**Hand-over after the visit to the overhead-line contractor**

They hang insulated bundled cable on poles and connect houses to it. They need an insulation piercing connector that joins a service cable (the tap) to the running main. The main is not cut, neither cable is stripped, and the main stays live. They would take about 300,000 a year. Tenders go on price, so this is a cheap product. It is never serviced, and is thrown away once removed.

**Cables**
- Main: 16 to 70 mm², 7 to 14 mm over the insulation. It must go in from the side.
- Tap: 6 to 35 mm², 5 to 11 mm over the insulation.
- The insulation is 1.2 to 1.8 mm thick. Any main may meet any tap.

**Electrical**
- 0.6/1 kV, 150 A continuous, 3 kA for one second.
- It must withstand 6 kV under water and pass the heat cycles of EN 50483.
- The tap's cut end must be sealed too. No live metal may be within reach.

**Work on the pole**
- Crews wear gloves. They carry 13 and 17 mm spanners that give a 200 mm lever, and no torque wrench.
- Tightening may take at most 100 N of hand force.
- The joint must come out equally tight whoever makes it, and an inspector must be able to see that it was finished.
- It must come off again with the same spanners.
- Nothing loose to drop while it is being fitted.

**Surroundings and size**
- Sun, rain, −45 to +55 °C.
- It hangs on the main among the other cores, which the fitter has to spread apart. Keep it within 60 mm across the cables, 45 mm along them and 120 mm in the third direction, also when open. Whatever seals the cut end may lie outside that.
- At most 200 g.

---

**One bolt between two cables**

The hardest case is a 70 mm² main with a 6 mm² tap. Both must be bitten properly by one tightening, and the main has to enter sideways.

I draw two jaws together with one bolt, midway between grooves 28 mm apart. A second bolt outside the main groove would close the cable's way in and give the fitter two torques to get right. With one bolt and equal levers of 14 mm, each cable gets half the force.

I aim for 10 kN. Each cable gets 5 kN, and with two blades in each jaw a tooth set gets 2.5 kN. In the tap that is 1.25 kN a tooth. Taking 500 MPa as the conductor's indentation pressure, a 2 mm thick tooth sinks until it is 1,250 / (500 × 2) = 1.25 mm wide. With the tap tooth's flanks and rounded tip that is about 0.8 mm deep, a sound bite. It remains an estimate to be tested.

An M6 bolt of class 8.8 would carry 10,000 / 20.1 = 498 MPa, and thread torsion would bring it to about its 640 MPa yield. M8 carries 10,000 / 36.6 = 273 MPa. The length follows from opening. The pads part by up to 17.8 mm, which lets a 14 mm cable past. An 80 mm bolt then still has 5.2 mm in its nut; a 70 mm bolt would be out of it.

**Blades**

Four flat blades run from main to tap in parallel, so the bolt carries no current. Each bridge is 2 × 10.5 mm, 84 mm² together, which gives 150 / 84 = 1.8 A/mm². In brass that heats like about 3.4 A/mm² in copper. Two blades would double the density and quadruple the heat per volume. At 3 kA for a second the four warm by roughly 25 K. Half-hard brass C260 keeps its points and blanks cleanly; tin protects the contact.

The tap end has two teeth and the main end four, each set arranged about a middle gullet that centres the conductor. The gullet lies 2.5 mm below the inner tips: room for 1.8 mm of insulation and 0.7 mm of bite; a deeper bite squeezes the insulation. The inner tips are 2.3 to 2.4 mm apart at both ends, so a small conductor is bitten in either groove.

**Cables that never match**

With the thickest main and thinnest tap, the pads are about level at the main while the tap teeth have nearly met, 5.7 mm further in. Over 28 mm that is atan(5.7 / 28) = 11.5°. While the insulation is being pierced I expect nearly 15°, so I allow 15°.

On a flat-backed jaw the washer would then stand on its edge and bend the bolt. I arch the upper jaw's back to a radius of 27 mm, centred between the clamped cables, so the force keeps passing midway between them. The bolt hole becomes oblong, 8.4 mm wide at the jaw face and about 23 mm long where it leaves the arched back. The price is that a flat 24 mm washer bears only on the plastic beside the hole.

A slotted tongue at each end of the lower jaw guides a 1.6 mm pip on the upper one. The slot widens from 3.6 to 5.2 mm toward its root, so the pip can swing, and its closed end limits the opening. The tongues spring over the pips at assembly: 1.5 × 2.75 × 1.63 / 30.8² = 0.7 % strain.

**Keeping water and fingers out**

Each jaw has one EPDM seal with two sheaths, one for each blade. Its curved pads stand 6 mm proud of the jaw and cover the teeth with at least 0.8 mm of rubber, so the pads close round the cable before the teeth come through. Silicone grease fills the gullets. A bead round each foot, squeezed by about 0.6 mm, shuts the pocket and holds the seal in. A thin collar surrounds the bolt and meets its twin from the other jaw.

Between blade and bolt lie 3 mm of rubber and about 1.8 mm of plastic. Below the seal, where the body is cored, two walls of plastic remain, together over 3 mm.

A tethered TPE cap covers the tap's cut end. Three lips of 9.2, 7.6 and 5.8 mm and a parallel end of 4.4 mm share the range from 5 to 11 mm.

**A torque nobody has to judge**

The fitter turns a 13 mm hexagon until it breaks off; a 17 mm hexagon stays for removal. A special bolt with a solid steel neck of about 5 mm would do this, but every bolt would then be a special. I buy a plain ISO 4017 bolt and stake a die-cast zinc head onto it.

Its hollow neck is 8.6 mm outside and 7 mm inside: 2π × 3.9² × 0.8 × 214 MPa = 16.4 N m. With a friction factor of 0.2 that gives 16.4 / (0.2 × 8 mm), about 10 kN. An error of 0.05 mm on the neck's radius shifts the torque by some 8 %, so the neck is turned after casting.

The nut is 16 mm across flats, not 13. On its plastic seat that means 63 MPa instead of over 110.

**Making 300,000 a year**

Both bodies are injection moulded in black PA6-GF30 V0 and open along the bolt, so pockets, blade slots and coring all lie along the pull with about 0.6° of draft or more. Coring leaves a rib about 4.4 mm wide behind each blade. Only the tongue slots need slides. The seals are injection moulded rubber. The cap is moulded in one piece with its strap. Blades are blanked from strip and not tumbled, which would blunt them. The nut is cold headed, then tapped. Bolt and washer are bought.

Assembly: set the nut in the lower body and fold three tabs hot over it. Grease the sheaths, push two blades into each seal, and press the seals into the bodies. The blades' unequal ends let them seat only one way round. Snap the upper body between the tongues. Stake the head onto the bolt, add the washer, and screw the bolt through. Grease the cap and squeeze its anchor into the lug.

**Against the brief**

- Main from the side: met, 17.8 mm of opening for 14 mm.
- Any pairing: not shown. The 15° of tilt leaves hardly any margin over the nearly 15° I expect during piercing. That angle has to be measured, and the arch, hole and slots enlarged if it is more. Piercing, and the loss of section in a 6 mm² conductor (I expect up to a quarter), are to be tested.
- 150 A: 1.8 A/mm² in the blades. Contact heating, the heat cycles of EN 50483 and the tooth contacts at 3 kA are to be tested.
- 6 kV under water, and the sealed cut end: to be tested.
- No live metal within reach: met with the cables in and the cap on; bolt, washer and nut are insulated from the blades.
- Hand force: met at the nominal torque, 16.4 N m / 0.2 m = 82 N, or about 89 N with the neck's 8 % error; the limit of 100 N is reached at 20 N m. Zinc is stronger in the cold, so necks must also be broken at −45 °C.
- Gloves: not shown; entering the cables and pushing on the cap have to be tried in them.
- Visible finish, removal: met by the breaking neck and the 17 mm hexagon.
- Equal tightness: the fitter no longer sets the torque, but the clamping force also depends on friction, and its spread is still to be worked out. The spread of torque over temperature is to be tested.
- Nothing loose: missed. Bolt and cap stay on, but four turns past full opening free the bolt, and the broken hexagon comes away and must be caught. Before release the bolt must be kept from leaving its nut, and the broken hexagon held to the connector without changing the torque, hiding the break or blocking the 17 mm spanner. The model still lacks both a stop for the bolt and a hold for the broken hexagon.
- Size: met. About 54 of 60 mm across with the jaw tilted, 40 of 45 mm along the cables, 104 of 120 mm fully open.
- Mass: met, 165 of 200 g. That is heavy for the job; the brass bridges alone are 27 g, and the long bolt adds more.
- Sun, rain and −45 to +55 °C: to be tested, including corrosion of the zinc-plated steel.
- Price: not costed; the unit cost at 300,000 a year must be known before release.

The weak spot is creep. At 10 kN I estimate 85 MPa under the washer once it has bedded in. The blades' backs press with 10,000 / (2 × 2 × 36.5) = 68 MPa, and the nut with 63 MPa. There is no spring washer or load plate; I left them out for price, so only the stretch of the bolt, under 0.1 mm, and the give of the bodies make up for creep. This stays open: the remaining force has to be calculated from creep data for the hot plastic, and a spring washer and load plates added if it is too low. The heat cycles must then show how much force stays.

design.py (build123d, millimetres) builds the pieces and their assembly, and ends with product, the parts list, where each made piece names the folder of its shop programs. Its other words: bodies: what moves as one, the first standing still; joins: how the copies of a body hold; joints: a tree, each at 0 in the pose drawn; after: joints that move first; stops: copies that meet at the end of a range; followers: pushed along until they touch; order: each copy with the way it comes from, and how far; show: about six seconds of the product at work; stands: false if it is held, hung or bolted down; set: formed after fitting; comes_out: pulls right out; limbs: a latch, tab or flap that bends as part of its piece; yearly: how many are made in a year; spec: the ratings, loads, sizes and flows of such a product; turn: leaves its place by turning; tools: tool points with their payload; fills: oil, gas, sand, potting or vacuum in a vessel, not drawn.

FILE: design.py
"""Single-bolt insulation piercing connector: main 16-70 mm2, tap 6-35 mm2, 1 kV, 150 A."""
from math import cos, radians, sin, sqrt, tan

from build123d import *


# Bodies, seals and blades: x is the depth behind the pads' faces, y runs from tap to main, z along the cables.
# A taper runs through rectangles, each (x, y from, y to, z from, z to).
DRAFT = 0.6
FACE = 6  # the bodies' jaw faces
HALF_LENGTH = 17
GROOVE_Y = 14
GROOVES = [(-GROOVE_Y, 10.5), (GROOVE_Y, 11)]  # tap, main: y and radius
FLOOR, BLADE_BACK = 13, 16.5  # the seals stand on the floor, the blades in slots below it
PAD_Z0, PAD_Z1, PAD_OUT = 6.5, 14.5, 22
FOOT_HALF, FOOT_PLAY = 20.7, 0.25
FOOT = [(x, -FOOT_HALF, FOOT_HALF, PAD_Z0, PAD_Z1) for x in (FACE, FLOOR)]
BLADE_PLAY, SLOT_LEAD = 0.05, 0.3  # a side
CORING_R = 0.45  # three cored cells on each side leave a braced rib 4.5 wide behind each blade

# Upper body
CROWN, PIVOT, LIP = 28.5, 1.5, 1.2
CROWN_R = CROWN - PIVOT  # curved about the line between the clamped cables, so that both get the same force
TILT = 15  # the most unequal cables tilt the body by 11.5 degrees, and by nearly 15 while they are pierced
UPPER_HALF, BACK_HALF, SHOULDER_R, EDGE_R = 25, 20.5, 2.5, 0.6
FLUTES, FLUTE_PITCH = 5, 5.1
FLUTE = (25.3, -1.3, 1.3, 16.2, 18), (29, -1.5, 1.5, 10, 18)
SHORT_FLUTE = FLUTE[0], (29, -1.5, 1.5, 11.3, 18)  # the middle three run out at the washer's rim
RECESS = (15.5, 15.5, 26, 14.6, 18), (29, 13.5, 26, 14.4, 18)
PIP_W, PIP_BACK, PIP_FOOT, PIP_TOP, PIP_NOSE = 1.6, 7, 15, 19.2, 3.5
BOLT_HOLE = 8.4
UPPER_CORING = (FACE, 7.8, 22, -4.5, 4.5), (22.5, 12.2, 17.5, -4.2, 4.2)
UPPER_CELLS = [((FLOOR, -5.3, 5.3, 6.7, 8.3), (24, -5.1, 5.1, 6.85, 8.15)), ((FLOOR, 6.7, 20.3, 6.7, 8.4), (23, 6.9, 18.2, 6.85, 8.3)),
               ((FLOOR, -5.3, 5.3, 12.7, 14.2), (23.8, -5.1, 5.1, 12.85, 14)), ((FLOOR, 6.7, 14.3, 12.7, 14.2), (22.5, 6.9, 13.4, 12.85, 13.9))]

# Lower body
LOWER_HALF, RIM, TIER_HALF, SHOULDER, SHOULDER_HALF = 24.5, 14, 22, 27.5, 16.5
BOSS_END, BOSS_AF, BOSS_FLARE = 35.5, 20, 0.5
LEDGE = (RIM, 18, 25, 15.2, 18), (SHOULDER, 14, 25, 12.4, 18)
RIBS, RIB_PITCH = 6, 2.9
SIDE_GROOVE = (RIM + 1.5, 20, 23, -0.8, 0.8), (25, 17.6, 23, -1, 1)  # stops short of the rim, for the seal pocket's wall
BACK_SLOT = (26, 12.8, 15.3, -0.8, 0.8), (SHOULDER, 12.7, 15.4, -0.9, 0.9)
TONGUE_W, TONGUE_TIP, TONGUE_TOP, TONGUE_PLAY = 9.5, -28.5, 20, 0.25
SLOT_W, SLOT_ROOT_W, SLOT_END = 3.6, 5.2, -24.8
LUG_L, LUG_W, LUG_H, LUG_SLIT = 3, 12, 3.8, 2.2
LUG_RELIEF = (FACE + LUG_L, -26, -22.5, -6.8, 6.8), (RIM, -26, -TIER_HALF, -7, 7)
LOWER_CORING = (FACE, 7.3, 21, -4.5, 4.5), (22, 7.6, 15.5, -4.2, 4.2)
LOWER_CELLS = [((FLOOR, -5.3, 5.3, 6.7, 8.3), (23, -5.1, 5.1, 6.85, 8.2)), ((FLOOR, 6.7, 18.5, 6.7, 8.3), (23, 6.9, 15, 6.85, 8.2)),
               ((FLOOR, -5.3, 5.3, 12.7, 14.2), (20, -5.1, 5.1, 12.8, 13.8)), ((FLOOR, 6.7, 16, 12.7, 14.2), (20, 6.9, 14, 12.8, 13.8))]
NUT_PLAY, STAKES, STAKE_W, STAKE_T = 0.2, 3, 5, 1  # tabs are folded hot over the nut

# Bolt ISO 4017 M8 x 80, class 8.8; nut with thread ISO 261 M8; washer ISO 7093 M8
BOLT_D, BOLT_L, PITCH, HEX_AF, BOLT_HEAD_H = 8, 80, 1.25, 13, 5.3
HEX_CHAMFER, TIP_CHAMFER = 0.9, 0.6
NUT_AF, NUT_H, NUT_CHAMFER, NUT_SINK = 16, 8, 0.6, 0.3  # wide, to spread 10 kN on the plastic
NUT_SEAT = BOSS_END - STAKE_T - NUT_H
WASHER_D, WASHER_HOLE, WASHER_T = 24, 8.4, 2

# Seal and blade
PAD_FACE_HALF, BRIDGE, PAD_LAND, PAD_HEEL, PAD_RIM, PAD_STEP = 6.8, 4, 0.6, 8, 1, 0.3
BEAD_X, BEAD_LAND, BEAD_H = 11.6, 0.5, 0.85  # round each foot: squeezed 15 to 30%, it seals the pocket and holds the seal in
SKIN, BLADE_GRIP = 0.8, 0.1  # the teeth lie under a skin, so the pads shut round the thinnest cables before the teeth are home
COLLAR_W, COLLAR_L, COLLAR_WALL, COLLAR_PROUD = 11.8, 25, 1.1, 0.5  # the two collars meet round the bolt on the thickest cables, and fold on thinner ones
WEB_HOLE, WEB_HOLE_BACK = 9, 11
JAWS = [(-GROOVE_Y, 5.5, 2.1), (GROOVE_Y, 6.5, 3.2)]  # tap, main: y, radius and depth of the pad's hollow
BLADE_T, BLADE_BRIDGE = 2, 6  # four bridges of 2 x 10.5 carry 1.8 A/mm2
BLADE_Z = (PAD_Z0 + PAD_Z1) / 2
# Half of each tooth set as (x, y), from the middle gullet, in which the conductor centres itself, over tips and roots to the shoulder.
# The inner teeth are alike in both sets, so either groove bites a 6 mm2 conductor, and leaves three quarters of its section
TEETH = [[(6.1, 0), (2.6, 1.1), (BLADE_BRIDGE, 4)],
         [(7.3, 0), (3.6, 1.1), (6.8, 2.5), (3.45, 3.4), (BLADE_BRIDGE, 5.5)]]
BLADE_ENDS = -GROOVE_Y - TEETH[0][-1][1], GROOVE_Y + TEETH[1][-1][1]  # unequal: seal and blades seat only one way round
TIP_R, ROOT_R, BLADE_R = 0.25, 0.3, 0.5

# Shear head, along z from its mouth; hexagons to ISO 272
HEAD_H, BIG_AF, BIG_R, SMALL_R, HEAD_CHAMFER = 20, 17, 9.7, 7.4, 1.2
DOME_Z, DOME_R, DISH_D, DISH_DEPTH = 6.5, 4.5, 10.5, 0.4
NECK_Z, NECK_L, NECK_FLANK = 10.8, 1.5, 20
NECK_D, NECK_BORE = 8.6, 7  # zinc shears at 214 MPa, so this neck at about 16 N m
HEAD_WALL, PIN_DRAFT = 2.5, 1.6
HEAD_LIFT, SOCKET_PLAY = 0.1, 0.1  # only the bolt's head bears on the washer
SOCKET_DEPTH = BOLT_HEAD_H - HEAD_LIFT
EJECTOR_D, EJECTOR_DEPTH, EJECTOR_Z = 3.6, 0.2, 5.8

# End cap, along z from the middle of its flange; the strap leaves along x
FLANGE_D, STRAP_T, STRAP_W, STRAP_STRAIGHT, STRAP_L = 21, 2.4, 2.8, 54, 13
STRAP_BEND, STRAP_SLANT, STRAP_STEPS = 33, 45, 6  # moulded with its bend, about a slanted line
CAP_OUTSIDE = [(7.5, STRAP_T / 2), (4.5, 22), (4, 22.3), (2.2, 30)]
CAP_BORE = [(1.3, 28.7), (2.2, 26), (2.2, 20.5), (3.9, 19), (6.4, 1.5), (6.5, -STRAP_T / 2)]  # its parallel end grips cables of 5 to 6.5
CAP_LIPS = [(4.6, 2), (3.8, 8), (2.9, 16)]  # radius and z: they close on cables of 6 to 11, whose ends lie 15 deep or more
CAP_LIP_LAND, CAP_LIP_RAMP = 0.4, 35
YOKE_L, YOKE_W, ANCHOR_NECK_W, BUTTON_L, BUTTON_W, EYE_W, EYE_L = 9, 10.5, 5.8, 5, 11.5, 2.8, 6
LUG_PLAY = 0.1

PAD_GAP, HEAD_TURN = 1, 14
LOWER_X = CROWN + PAD_GAP
OPENING = -SLOT_END - PIP_BACK - PAD_GAP  # the pips meet the ends of the slots
CLOSING = PAD_GAP + 5.7  # without cables the pads squeeze until the tap teeth meet
ROCKING = 5  # opened so far, the empty jaw rocks clear of the other's pads
UNSCREWED = BOLT_L - WASHER_T - LOWER_X - NUT_SEAT + PITCH  # the bolt has left its nut


def lean(depth):
    return depth * tan(radians(DRAFT))


def taper(ends, grown=(0, 0), radius=0):
    with BuildPart() as block:
        ConvexPolyhedron([(x, y, z) for (x, y0, y1, z0, z1), g in zip(ends, grown) for y in (y0 - g, y1 + g) for z in (z0 - g, z1 + g)])
        if radius:
            fillet(block.edges().group_by(Axis.X)[1], radius)
    return block.part


def both(shape):
    """The shape and its copy half a turn round the bolt."""
    return [shape, shape.rotate(Axis.X, 180)]


def corners(shape):
    return both(shape) + both(shape.mirror(Plane.XZ))


def jaw_room(coring, cells):
    """Cable grooves, seal pockets, blade slots and coring of a body."""
    floor, throat, back = [(x, *BLADE_ENDS, BLADE_Z - BLADE_T / 2, BLADE_Z + BLADE_T / 2) for x in (FLOOR, FLOOR + SLOT_LEAD, BLADE_BACK)]
    with BuildPart() as room:
        add([taper(cell, radius=CORING_R) for cell in cells])
        mirror(about=Plane.XZ)
        add(taper(FOOT, (FOOT_PLAY + lean(FLOOR - FACE), FOOT_PLAY), CORING_R))
        add(taper((floor, back), (BLADE_PLAY + lean(BLADE_BACK - FLOOR), BLADE_PLAY)))
        add(taper((floor, throat), (SLOT_LEAD, 0)))
        mirror(about=Plane.XY)
        add(both(taper(coring, radius=CORING_R)))
        with BuildSketch():  # the grooves end short of the tongues
            for y, r in GROOVES:
                with Locations((0, y)):
                    Circle(r)
        extrude(amount=HALF_LENGTH + TONGUE_PLAY / 2, both=True)
    return room.part


def upper_outside():
    slope = tan(radians(TILT))
    ridge = PIVOT + CROWN_R / cos(radians(TILT))
    side = [(ridge - BACK_HALF * slope, BACK_HALF), (FACE + LIP, UPPER_HALF - lean(LIP)), (FACE, UPPER_HALF)]
    with BuildPart() as pip:  # ramped to snap into the tongue's slot, and rounded to rock in it
        with BuildSketch(Plane.XZ):
            Polygon((PIP_BACK, PIP_FOOT), (PIP_BACK, PIP_TOP), (FACE, PIP_TOP), (PIP_NOSE, HALF_LENGTH),
                    (PIP_NOSE, HALF_LENGTH - 1), (FACE, PIP_FOOT), align=None)
        extrude(amount=PIP_W / 2, both=True)
        fillet(pip.edges().filter_by(Axis.Z).group_by(Axis.X)[-1], 0.45 * PIP_W)
    with BuildPart() as body:
        with BuildSketch() as arch:
            Polygon((ridge, 0), *side, *[(x, -y) for x, y in reversed(side)], align=None)
            fillet(arch.vertices().group_by(Axis.X)[-2], SHOULDER_R)
            fillet(arch.vertices().sort_by(Axis.X)[-1], CROWN_R)
        extrude(amount=HALF_LENGTH + 1, both=True)
        back = HALF_LENGTH - lean(CROWN + 1 - FACE)
        add(taper([(FACE, -30, 30, -HALF_LENGTH, HALF_LENGTH), (CROWN + 1, -30, 30, -back, back)]), mode=Mode.INTERSECT)
        fillet([e for e in body.edges() if abs(e.center().Z) > back and e.center().X > FACE + 1], EDGE_R)
        add(corners(taper(RECESS)), mode=Mode.SUBTRACT)
        for y in [(i - (FLUTES - 1) / 2) * FLUTE_PITCH for i in range(FLUTES)]:
            flutes = both(taper(FLUTE if abs(y) > FLUTE_PITCH else SHORT_FLUTE))
            with Locations((min(0, ridge - abs(y) * slope - CROWN), y)):
                add(flutes, mode=Mode.SUBTRACT)
        add(both(pip.part))
        for x in FACE, CROWN:  # oblong hole, in which the bolt leans
            with BuildSketch(Plane.YZ.offset(x)):
                SlotCenterToCenter(2 * x * slope, BOLT_HOLE + 2 * lean(x - FACE))
        loft(ruled=True, mode=Mode.SUBTRACT)
    return body.part


def make_upper_body():
    with BuildPart() as body:
        add(upper_outside())
        add(jaw_room(UPPER_CORING, UPPER_CELLS), mode=Mode.SUBTRACT)
    return body.part


def lower_outside():
    rim_y, rim_z = LOWER_HALF - lean(RIM - FACE), HALF_LENGTH - lean(RIM - FACE)
    shoulder_z = rim_z + (BOSS_AF / 2 - rim_z) * (SHOULDER - RIM) / (BOSS_END - RIM)
    under = HALF_LENGTH + TONGUE_PLAY
    with BuildPart() as tongue:
        with BuildSketch(Plane.XZ):
            Polygon((TONGUE_TIP, under + lean(FACE - TONGUE_TIP)), (FACE, under), (FACE, rim_z - 1), (RIM, rim_z - 1),
                    (RIM, rim_z), (FACE, TONGUE_TOP), (TONGUE_TIP, TONGUE_TOP), align=None)
        extrude(amount=TONGUE_W, both=True)
        with BuildSketch() as rails:
            SlotOverall(-2 * TONGUE_TIP, TONGUE_W)
            Polygon((SLOT_END, -SLOT_W / 2), (RIM, -SLOT_ROOT_W / 2), (RIM, SLOT_ROOT_W / 2), (SLOT_END, SLOT_W / 2), align=None, mode=Mode.SUBTRACT)
            fillet(rails.vertices().sort_by_distance((SLOT_END, 0))[:2], TONGUE_PLAY)
        extrude(amount=TONGUE_TOP, mode=Mode.INTERSECT)
    with BuildPart() as body:
        with BuildSketch() as plan:
            Polygon((FACE, 0), (SHOULDER, 0), (SHOULDER, SHOULDER_HALF), (RIM, TIER_HALF), (RIM, rim_y), (FACE, LOWER_HALF), align=None)
            fillet([plan.vertices().sort_by_distance(p)[0] for p in ((RIM, rim_y), (SHOULDER, SHOULDER_HALF))], EDGE_R)
            mirror(about=Plane.XZ)
        extrude(amount=HALF_LENGTH + 1, both=True)
        with BuildSketch(Plane.XZ):
            Polygon((FACE, 0), (BOSS_END, 0), (BOSS_END, BOSS_AF / 2), (RIM, rim_z), (FACE, HALF_LENGTH), align=None)
            mirror(about=Plane.XZ)
        extrude(amount=LOWER_HALF + 1, both=True, mode=Mode.INTERSECT)
        fillet([e for e in body.edges() if abs(e.center().Y) > rim_y and abs(e.center().Z) > rim_z], EDGE_R / 1.5)
        for x, flare, z in (SHOULDER, BOSS_FLARE, shoulder_z), (BOSS_END, 0, BOSS_AF / 2):  # nut boss
            corner, flat = BOSS_AF / sqrt(3) + flare, BOSS_AF / sqrt(12) + flare
            with BuildSketch(Plane.YZ.offset(x)):
                Polygon((corner, 0), (flat, z), (-flat, z), (-corner, 0), (-flat, -z), (flat, -z), align=None)
        loft(ruled=True)
        add(corners(taper(LEDGE)) + [taper(LUG_RELIEF)], mode=Mode.SUBTRACT)
        grooves = both(taper(SIDE_GROOVE)) + both(taper(BACK_SLOT))
        with Locations([(0, 0, (i - (RIBS - 1) / 2) * RIB_PITCH) for i in range(RIBS)]):
            add(grooves, mode=Mode.SUBTRACT)
        add(both(tongue.part))
        with BuildSketch(Plane.YZ.offset(FACE)):  # slit lug for the tether
            with Locations((-LOWER_HALF + 1, 0)):
                RectangleRounded(LUG_H + 1, LUG_W, EDGE_R, align=(Align.MAX, Align.CENTER))
            with Locations((-LOWER_HALF, 0)):
                Rectangle(STRAP_T, ANCHOR_NECK_W, align=(Align.MAX, Align.CENTER), mode=Mode.SUBTRACT)
                Rectangle(LUG_H, LUG_SLIT, align=(Align.MAX, Align.CENTER), mode=Mode.SUBTRACT)
        extrude(amount=LUG_L)
        with BuildSketch(Plane.YZ.offset(NUT_SEAT)):
            pocket = RegularPolygon((NUT_AF + NUT_PLAY) / 2, 6, major_radius=False)
            fillet(pocket.vertices(), CORING_R)
        extrude(amount=BOSS_END - NUT_SEAT, taper=-DRAFT, mode=Mode.SUBTRACT)
    return body.part


def lower_moulding():
    with BuildPart() as body:
        add(lower_outside())
        add(jaw_room(LOWER_CORING, LOWER_CELLS), mode=Mode.SUBTRACT)
        with BuildSketch(Plane.YZ.offset(FACE)):
            Circle(BOLT_HOLE / 2 + lean(NUT_SEAT - FACE))
        extrude(amount=NUT_SEAT - FACE, taper=DRAFT, mode=Mode.SUBTRACT)
    return body.part


def make_lower_body():
    with BuildPart() as body:
        add(lower_moulding())
        with BuildSketch(Plane.YZ.offset(BOSS_END)), PolarLocations(NUT_AF / 2, STAKES, start_angle=90):
            Rectangle(2 * STAKE_T, STAKE_W)
        extrude(amount=-STAKE_T)
    return body.part


def blade_corners(gullets=True):
    """The blade's outline as (x, y, radius): a tooth set at each end of a bridge."""
    points = [(BLADE_BACK, BLADE_ENDS[0], BLADE_R)]
    for (centre, _, _), teeth in zip(JAWS, TEETH):
        half = [(x, y, TIP_R if i % 2 else ROOT_R) for i, (x, y) in enumerate(teeth)][0 if gullets else -2:]
        points += [(x, centre - y, r) for x, y, r in reversed(half) if y] + [(x, centre + y, r) for x, y, r in half]
    return points + [(BLADE_BACK, BLADE_ENDS[1], BLADE_R)]


def make_blade():
    with BuildPart() as blade:
        with BuildSketch() as outline:
            Polygon([(x, y) for x, y, _ in reversed(blade_corners())], align=None)
            for x, y, r in blade_corners():
                fillet(outline.vertices().sort_by_distance((x, y))[0], r)
        extrude(amount=BLADE_T / 2, both=True)
    return blade.part


def seal_outside():
    with BuildPart() as seal:
        with BuildSketch(Plane.XY.offset(PAD_Z0)):
            Polygon((BRIDGE, 0), (FLOOR, 0), (FLOOR, FOOT_HALF), (PAD_HEEL, FOOT_HALF), (FACE + PAD_LAND, PAD_OUT), (FACE, PAD_OUT),
                    (0, GROOVE_Y + PAD_FACE_HALF), (0, GROOVE_Y - PAD_FACE_HALF), (BRIDGE, GROOVE_Y - PAD_FACE_HALF - lean(BRIDGE)), align=None)
            mirror(about=Plane.XZ)
            for y, r, depth in JAWS:
                with Locations((depth - r, y)):
                    Circle(r, mode=Mode.SUBTRACT)
        extrude(amount=PAD_Z1 - PAD_Z0, dir=(0, 0, 1))
        with BuildSketch(Plane.XY.offset(PAD_Z1)):  # each pad's end lies a step below a rim that follows the groove
            for y, r in GROOVES:
                with Locations((0, y)):
                    Circle(r - PAD_RIM)
        extrude(amount=-PAD_STEP, mode=Mode.SUBTRACT)
        bead = [(x, *FOOT[0][1:]) for x in (BEAD_X - BEAD_LAND, BEAD_X, BEAD_X + BEAD_LAND, FLOOR)]  # its last flank leads it in
        add(taper(bead, (0, BEAD_H, BEAD_H, 0)))
        mirror(about=Plane.XY)
        with BuildSketch(Plane.YZ.offset(BRIDGE)):  # web between the two sheaths
            Rectangle(2 * PAD_FACE_HALF, 2 * PAD_Z0)
        extrude(amount=FACE - BRIDGE)
        with BuildSketch(Plane.YZ.offset(BRIDGE)):
            SlotOverall(COLLAR_L, COLLAR_W, rotation=90)
            SlotOverall(COLLAR_L - 2 * COLLAR_WALL, COLLAR_W - 2 * COLLAR_WALL, rotation=90, mode=Mode.SUBTRACT)
        extrude(amount=-BRIDGE - COLLAR_PROUD)
    return seal.part


def make_seal():
    with BuildPart() as seal:
        add(seal_outside())
        with BuildSketch(Plane.XY.offset(BLADE_Z), Plane.XY.offset(-BLADE_Z)):  # blind sheaths that grip the blades
            Polygon([(x, y) for x, y, _ in reversed(blade_corners(gullets=False))], align=None)
            for y, r, depth in JAWS:
                with Locations((depth - r, y)):
                    Circle(r + SKIN, mode=Mode.SUBTRACT)
        extrude(amount=BLADE_T / 2 - BLADE_GRIP, both=True, mode=Mode.SUBTRACT)
        with Locations(Plane.YZ.offset((BRIDGE + FACE) / 2)):
            Cone(WEB_HOLE / 2, WEB_HOLE_BACK / 2, FACE - BRIDGE, mode=Mode.SUBTRACT)
    return seal.part


def shear_head_blank(stock=0, skirt=0):
    """stock: what is turned off the neck; skirt: the length that staking takes up."""
    small_z, slope = NECK_Z + NECK_L, tan(radians(NECK_FLANK))
    neck_r = NECK_D / 2 + stock
    with BuildPart() as head:
        for af, h in (BIG_AF, NECK_Z), (HEX_AF, HEAD_H):
            with BuildSketch(Plane.XY.offset(-skirt)):
                RegularPolygon(af / 2, 6, major_radius=False)
            extrude(amount=h + skirt)
        with BuildSketch(Plane.XZ):
            with BuildLine():
                dome = RadiusArc((BIG_R, DOME_Z), (SMALL_R, NECK_Z - (SMALL_R - NECK_D / 2) * slope), -DOME_R)
                Polyline(dome @ 1, (neck_r, NECK_Z - stock * slope), (neck_r, small_z + stock * slope),
                         (SMALL_R, small_z + (SMALL_R - NECK_D / 2) * slope), (SMALL_R, HEAD_H - HEAD_CHAMFER * slope),
                         (SMALL_R - HEAD_CHAMFER, HEAD_H), (DISH_D / 2, HEAD_H), (DISH_D / 4, HEAD_H - DISH_DEPTH),
                         (0, HEAD_H - DISH_DEPTH), (0, -skirt), (BIG_R, -skirt), dome @ 0)
            make_face()
        revolve(axis=Axis.Z, mode=Mode.INTERSECT)
        with BuildSketch(Plane.XY.offset(SOCKET_DEPTH)):  # socket for the bolt's head
            RegularPolygon((HEX_AF + SOCKET_PLAY) / 2, 6, major_radius=False)
        with BuildSketch(Plane.XY.offset(-skirt)):
            RegularPolygon((HEX_AF + SOCKET_PLAY) / 2 + lean(SOCKET_DEPTH + skirt), 6, major_radius=False)
        loft(ruled=True, mode=Mode.SUBTRACT)
        with BuildSketch(Plane.XY.offset(SOCKET_DEPTH)):
            Circle(NECK_BORE / 2 + (NECK_Z - SOCKET_DEPTH) * tan(radians(PIN_DRAFT)))
        extrude(amount=HEAD_H - HEAD_WALL - SOCKET_DEPTH, taper=PIN_DRAFT, mode=Mode.SUBTRACT)
        fillet(head.edges(Select.LAST).sort_by(Axis.Z)[-1], EDGE_R)
        with BuildSketch(Plane.XZ.offset(BIG_AF / 2)), Locations((0, EJECTOR_Z)):  # the ejector's seat
            Circle(EJECTOR_D / 2)
        extrude(amount=-EJECTOR_DEPTH, mode=Mode.SUBTRACT)
    return head.part


def make_shear_head():
    with BuildPart() as head:
        add(shear_head_blank())
        with BuildSketch(Plane.XZ):  # the socket's six corners are staked under the chamfer of the bolt's head
            lip = HEX_AF / sqrt(3) - HEX_CHAMFER + HEAD_LIFT
            Polygon((lip, 0), (lip + 1, 0), (lip + 1, 1), align=None)
        revolve(axis=Axis.Z)
    return head.part


def strap_place(t):
    """The strap's section, from t = 0 at the start of its bend to 1 at the anchor."""
    slant = radians(STRAP_SLANT)
    line, r = Vector(cos(slant), sin(slant), 0), STRAP_L * sin(slant) / radians(STRAP_BEND)
    return Pos(Vector(STRAP_STRAIGHT, 0, r) + line * STRAP_L * cos(slant) * t) * Location((0, 0, 0), line, -STRAP_BEND * t) * Pos(0, 0, -r)


def cap_outside():
    neck_end = YOKE_L + LUG_L + 2 * LUG_PLAY
    with BuildPart() as cap:
        with BuildSketch():
            Circle(FLANGE_D / 2)
            Rectangle(STRAP_STRAIGHT, STRAP_W, align=(Align.MIN, Align.CENTER))
        extrude(amount=STRAP_T / 2, both=True)
        with BuildSketch(Plane.XZ) as cone:
            Polygon((0, STRAP_T / 2), *CAP_OUTSIDE, (0, CAP_OUTSIDE[-1][1]), align=None)
            fillet(cone.vertices().sort_by_distance(CAP_OUTSIDE[-1])[0], 1)
        revolve(axis=Axis.Z)
        for i in range(STRAP_STEPS + 1):
            with BuildSketch(strap_place(i / STRAP_STEPS) * Plane.YZ.location):
                Rectangle(STRAP_W, STRAP_T)
        loft()
        with BuildSketch(strap_place(1)):  # yoke, neck and button; the eye lets the neck fold into the lug's slit
            Polygon((0, 0), (neck_end, 0), (neck_end, ANCHOR_NECK_W / 2), (YOKE_L, ANCHOR_NECK_W / 2), (YOKE_L, YOKE_W / 2),
                    (YOKE_L - 2, YOKE_W / 2), (0, STRAP_W / 2), align=None)
            mirror(about=Plane.XZ)
            with BuildLine():
                button = ThreePointArc((neck_end, -BUTTON_W / 2), (neck_end + BUTTON_L, 0), (neck_end, BUTTON_W / 2))
                Line(button @ 1, button @ 0)
            make_face()
            with Locations((neck_end - EYE_L / 2, 0)):
                SlotOverall(EYE_L, EYE_W, mode=Mode.SUBTRACT)
        extrude(amount=STRAP_T / 2, both=True)
    return cap.part


def cap_room():
    with BuildPart() as room:
        with BuildSketch(Plane.XZ):
            Polygon((0, CAP_BORE[-1][1]), *reversed(CAP_BORE), (0, CAP_BORE[0][1]), align=None)
            for r, z in CAP_LIPS:
                ramp = (FLANGE_D / 2 - r) * tan(radians(CAP_LIP_RAMP))
                Polygon((r, z), (r, z - CAP_LIP_LAND), (FLANGE_D / 2, z - CAP_LIP_LAND - ramp), (FLANGE_D / 2, z), align=None, mode=Mode.SUBTRACT)
        revolve(axis=Axis.Z)
    return room.part


def make_end_cap():
    with BuildPart() as cap:
        add(cap_outside())
        add(cap_room(), mode=Mode.SUBTRACT)
    return cap.part


def hexagon(af, h, edge):
    """A hexagon, chamfered at both ends."""
    with BuildPart() as part:
        Cylinder(af / sqrt(3) + 0.01, h, align=(Align.CENTER, Align.CENTER, Align.MIN))
        chamfer(part.edges().filter_by(GeomType.CIRCLE), edge)
        with BuildSketch():
            RegularPolygon(af / 2, 6, major_radius=False)
        extrude(amount=h, mode=Mode.INTERSECT)
    return part.part


def make_bolt():
    with BuildPart() as bolt:
        Cylinder(BOLT_D / 2, BOLT_L, align=(Align.CENTER, Align.CENTER, Align.MAX))
        chamfer(bolt.edges().sort_by(Axis.Z)[0], TIP_CHAMFER)
        add(hexagon(HEX_AF, BOLT_HEAD_H, HEX_CHAMFER))
    return bolt.part


def make_nut():
    with BuildPart() as nut:
        add(hexagon(NUT_AF, NUT_H, NUT_CHAMFER))
        Hole(BOLT_D / 2)
        chamfer(nut.edges(Select.LAST).filter_by(GeomType.CIRCLE), NUT_SINK)
    return nut.part


def make_washer():
    with BuildPart() as washer:
        Cylinder(WASHER_D / 2, WASHER_T, align=(Align.CENTER, Align.CENTER, Align.MIN))
        fillet(washer.edges().sort_by(Axis.Z)[-1], 0.2 * WASHER_T)
        Hole(WASHER_HOLE / 2)
    return washer.part


if __name__ == "__main__":
    lower = Location((LOWER_X, 0, TONGUE_TOP))
    upper = Location((CROWN, 0, TONGUE_TOP), (0, 180, 0))
    screw = Location((0, 0, TONGUE_TOP), (HEAD_TURN, -90, 0))
    anchor = Plane((FACE + LUG_L + LUG_PLAY + YOKE_L, -LOWER_HALF - STRAP_T / 2, 0), x_dir=(-1, 0, 0), z_dir=(0, 1, 0)).location
    seal, blade = make_seal(), make_blade()
    assembly = Compound(children=[
        lower * make_lower_body(),  # Lower body-1
        upper * make_upper_body(),  # Upper body-1
        *[half * seal for half in (lower, upper)],  # Seal
        *[half * Pos(0, 0, z) * blade for half in (lower, upper) for z in (BLADE_Z, -BLADE_Z)],  # Contact blade
        lower * Plane.YZ.offset(NUT_SEAT).location * make_nut(),  # Nut-1
        screw * make_washer(),  # Washer-1
        screw * Pos(0, 0, WASHER_T) * make_bolt(),  # Bolt-1
        screw * Location((0, 0, WASHER_T + HEAD_LIFT), 120) * make_shear_head(),  # Shear head-1
        lower * anchor * strap_place(1).inverse() * make_end_cap(),  # End cap-1
    ])

product = {
    "name": "Insulation piercing connector",
    "yearly": 300000,
    "pieces": {
        "Lower body": {"folder": "lower_body", "material": "PA6-GF30 V0", "finish": "#22272b plastic", "set": True},
        "Upper body": {"folder": "upper_body", "material": "PA6-GF30 V0", "finish": "#22272b plastic"},
        "Seal": {"folder": "seal", "material": "rubber EPDM", "finish": "black rubber"},
        "Contact blade": {"folder": "blade", "material": "brass C260", "finish": "tin"},
        "Shear head": {"folder": "shear_head", "material": "zinc", "finish": "zinc", "set": True},
        "End cap": {"folder": "end_cap", "material": "TPE", "finish": "#22272b plastic"},
        "Bolt": {"bought": "ISO4017 M8x80", "finish": "zinc steel"},
        "Nut": {"folder": "nut", "material": "cold-heading steel C10C", "finish": "zinc steel",
                "threads": [{"male": False, "d": BOLT_D, "pitch": PITCH, "from": [0, 0, 0], "to": [0, 0, NUT_H]}]},
        "Washer": {"bought": "large washer ISO7093-1 M8, 24 x 2, 300 HV, zinc steel", "material": "steel C45", "finish": "zinc steel", "grams": 6.23},
    },
    "bodies": {
        "lower": ["Lower body-1"],
        "upper": ["Upper body-1", "Seal-2", "Contact blade-3", "Contact blade-4"],
        "bolt": ["Bolt-1", "Shear head-1", "Washer-1"],  # the washer is loose on the bolt, and stands still under load
    },
    "joins": [
        ["Seal-1", "Lower body-1", "press"], ["Seal-2", "Upper body-1", "press"],
        *[[f"Contact blade-{i + 1}", f"Seal-{i // 2 + 1}", "press"] for i in range(4)],
        ["Lower body-1", "Nut-1", "stake"], ["Shear head-1", "Bolt-1", "stake"], ["End cap-1", "Lower body-1", "snap"],
    ],
    "joints": [
        {"name": "jaw", "type": "turn-slide", "on": "lower", "moves": "upper", "at": [CROWN_R, 0, TONGUE_TOP], "axis": [1, 0, 0], "about": [0, 0, 1],
         "range": {"slide": [-OPENING, CLOSING], "turn": [-TILT, TILT]}, "after": {"tighten": -360 * ROCKING / PITCH}},
        {"name": "tighten", "type": "screw", "on": "lower", "moves": "bolt", "at": [0, 0, TONGUE_TOP], "axis": [1, 0, 0], "pitch": PITCH,
         "range": [-360 * UNSCREWED / PITCH, 360 * CLOSING / PITCH], "comes_out": True},
    ],
    # The bolt drives the jaw shut. It has no spring: the cables, or the fitter's hand, keep it against the washer
    "followers": [{"joint": "jaw.slide", "between": ["Upper body-1", "Washer-1"], "toward": -1}],
    "stops": [
        {"joint": "jaw.slide", "at": -OPENING, "between": ["Upper body-1", "top tongue"]},
        {"joint": "jaw.slide", "at": CLOSING, "between": ["Contact blade-4", "Contact blade-1"]},
    ],
    # The tongues spring out over the pips when the halves are pushed together.
    "limbs": [{"name": name, "of": "Lower body-1", "box": [[TONGUE_TIP - 1, -TONGUE_W, s * TONGUE_TOP - 3], [FACE - 0.5, TONGUE_W, s * TONGUE_TOP + 3]],
               "at": [LOWER_X + FACE - 0.5, 0, TONGUE_TOP + s * (HALF_LENGTH + TONGUE_TOP) / 2], "axis": [0, s, 0], "range": [0, 5]}
              for name, s in (("top tongue", 1), ("bottom tongue", -1))],
    "order": [
        {"put": ["Nut-1"]},
        {"put": ["Lower body-1"], "from": [-1, 0, 0], "travel": 12},
        {"group": "lower contacts", "steps": [{"put": ["Seal-1"]}, {"put": ["Contact blade-1", "Contact blade-2"], "from": [1, 0, 0], "travel": 15}]},
        {"put": ["@lower contacts"], "from": [-1, 0, 0], "travel": 45},
        {"group": "upper half", "steps": [
            {"put": ["Seal-2"]},
            {"put": ["Contact blade-3", "Contact blade-4"], "from": [-1, 0, 0], "travel": 15},
            {"put": ["Upper body-1"], "from": [-1, 0, 0], "travel": 15}]},
        {"put": ["@upper half"], "from": [-1, 0, 0], "travel": 35},
        {"group": "screw", "steps": [
            {"put": ["Bolt-1"]},
            {"put": ["Shear head-1"], "from": [-1, 0, 0], "travel": 10},
            {"put": ["Washer-1"], "from": [1, 0, 0], "travel": 85}]},
        {"put": ["@screw"], "from": [-1, 0, 0], "travel": 85},  # screwed in once it reaches the nut
        {"put": ["End cap-1"], "from": [0, -1, 0], "travel": 60},
    ],
    "fills": [{"in": "End cap-1", "of": "silicone grease", "litres": 0.0003},
              *[{"in": f"Seal-{i}", "of": "silicone grease", "litres": 0.00005} for i in (1, 2)]],  # in the gullets, under the skin
    "stands": False,  # it hangs on the main cable
    "spec": {
        "volts": 1000, "amps": 150, "hz": 50, "ka": 3, "watts_lost": 2, "grams": 165,
        "mates": [["Shear head-1", "spanner 13"], ["Shear head-1", "spanner 17"], ["Seal-1", "tap cable 6-35 mm2"], ["Seal-1", "main cable 16-70 mm2"]],
        "swap": {"pull": [0, -1, 0], "grip": "Lower body-1", "release": "tighten", "live": True, "tools": True},
        "loads": [{"joint": "tighten", "newton_metres": 16}],
        "work": [{"drive": "tighten", "by": "arm", "out": "jaw.slide", "travel": OPENING + CLOSING, "newtons": 9000, "rated": 16000}],
    },
    "show": [
        {"move": {"tighten": -360 * OPENING / PITCH}, "seconds": 2},
        {"move": {"tighten": -360 * ROCKING / PITCH}, "seconds": 1.5},
        {"move": {"jaw.turn": TILT}, "seconds": 0.4},
        {"move": {"jaw.turn": -TILT}, "seconds": 0.7},
        {"move": {"jaw.turn": 0}, "seconds": 0.4},
        {"move": {"tighten": 360 * (PAD_GAP + SKIN) / PITCH}, "seconds": 1.2},
    ],
}
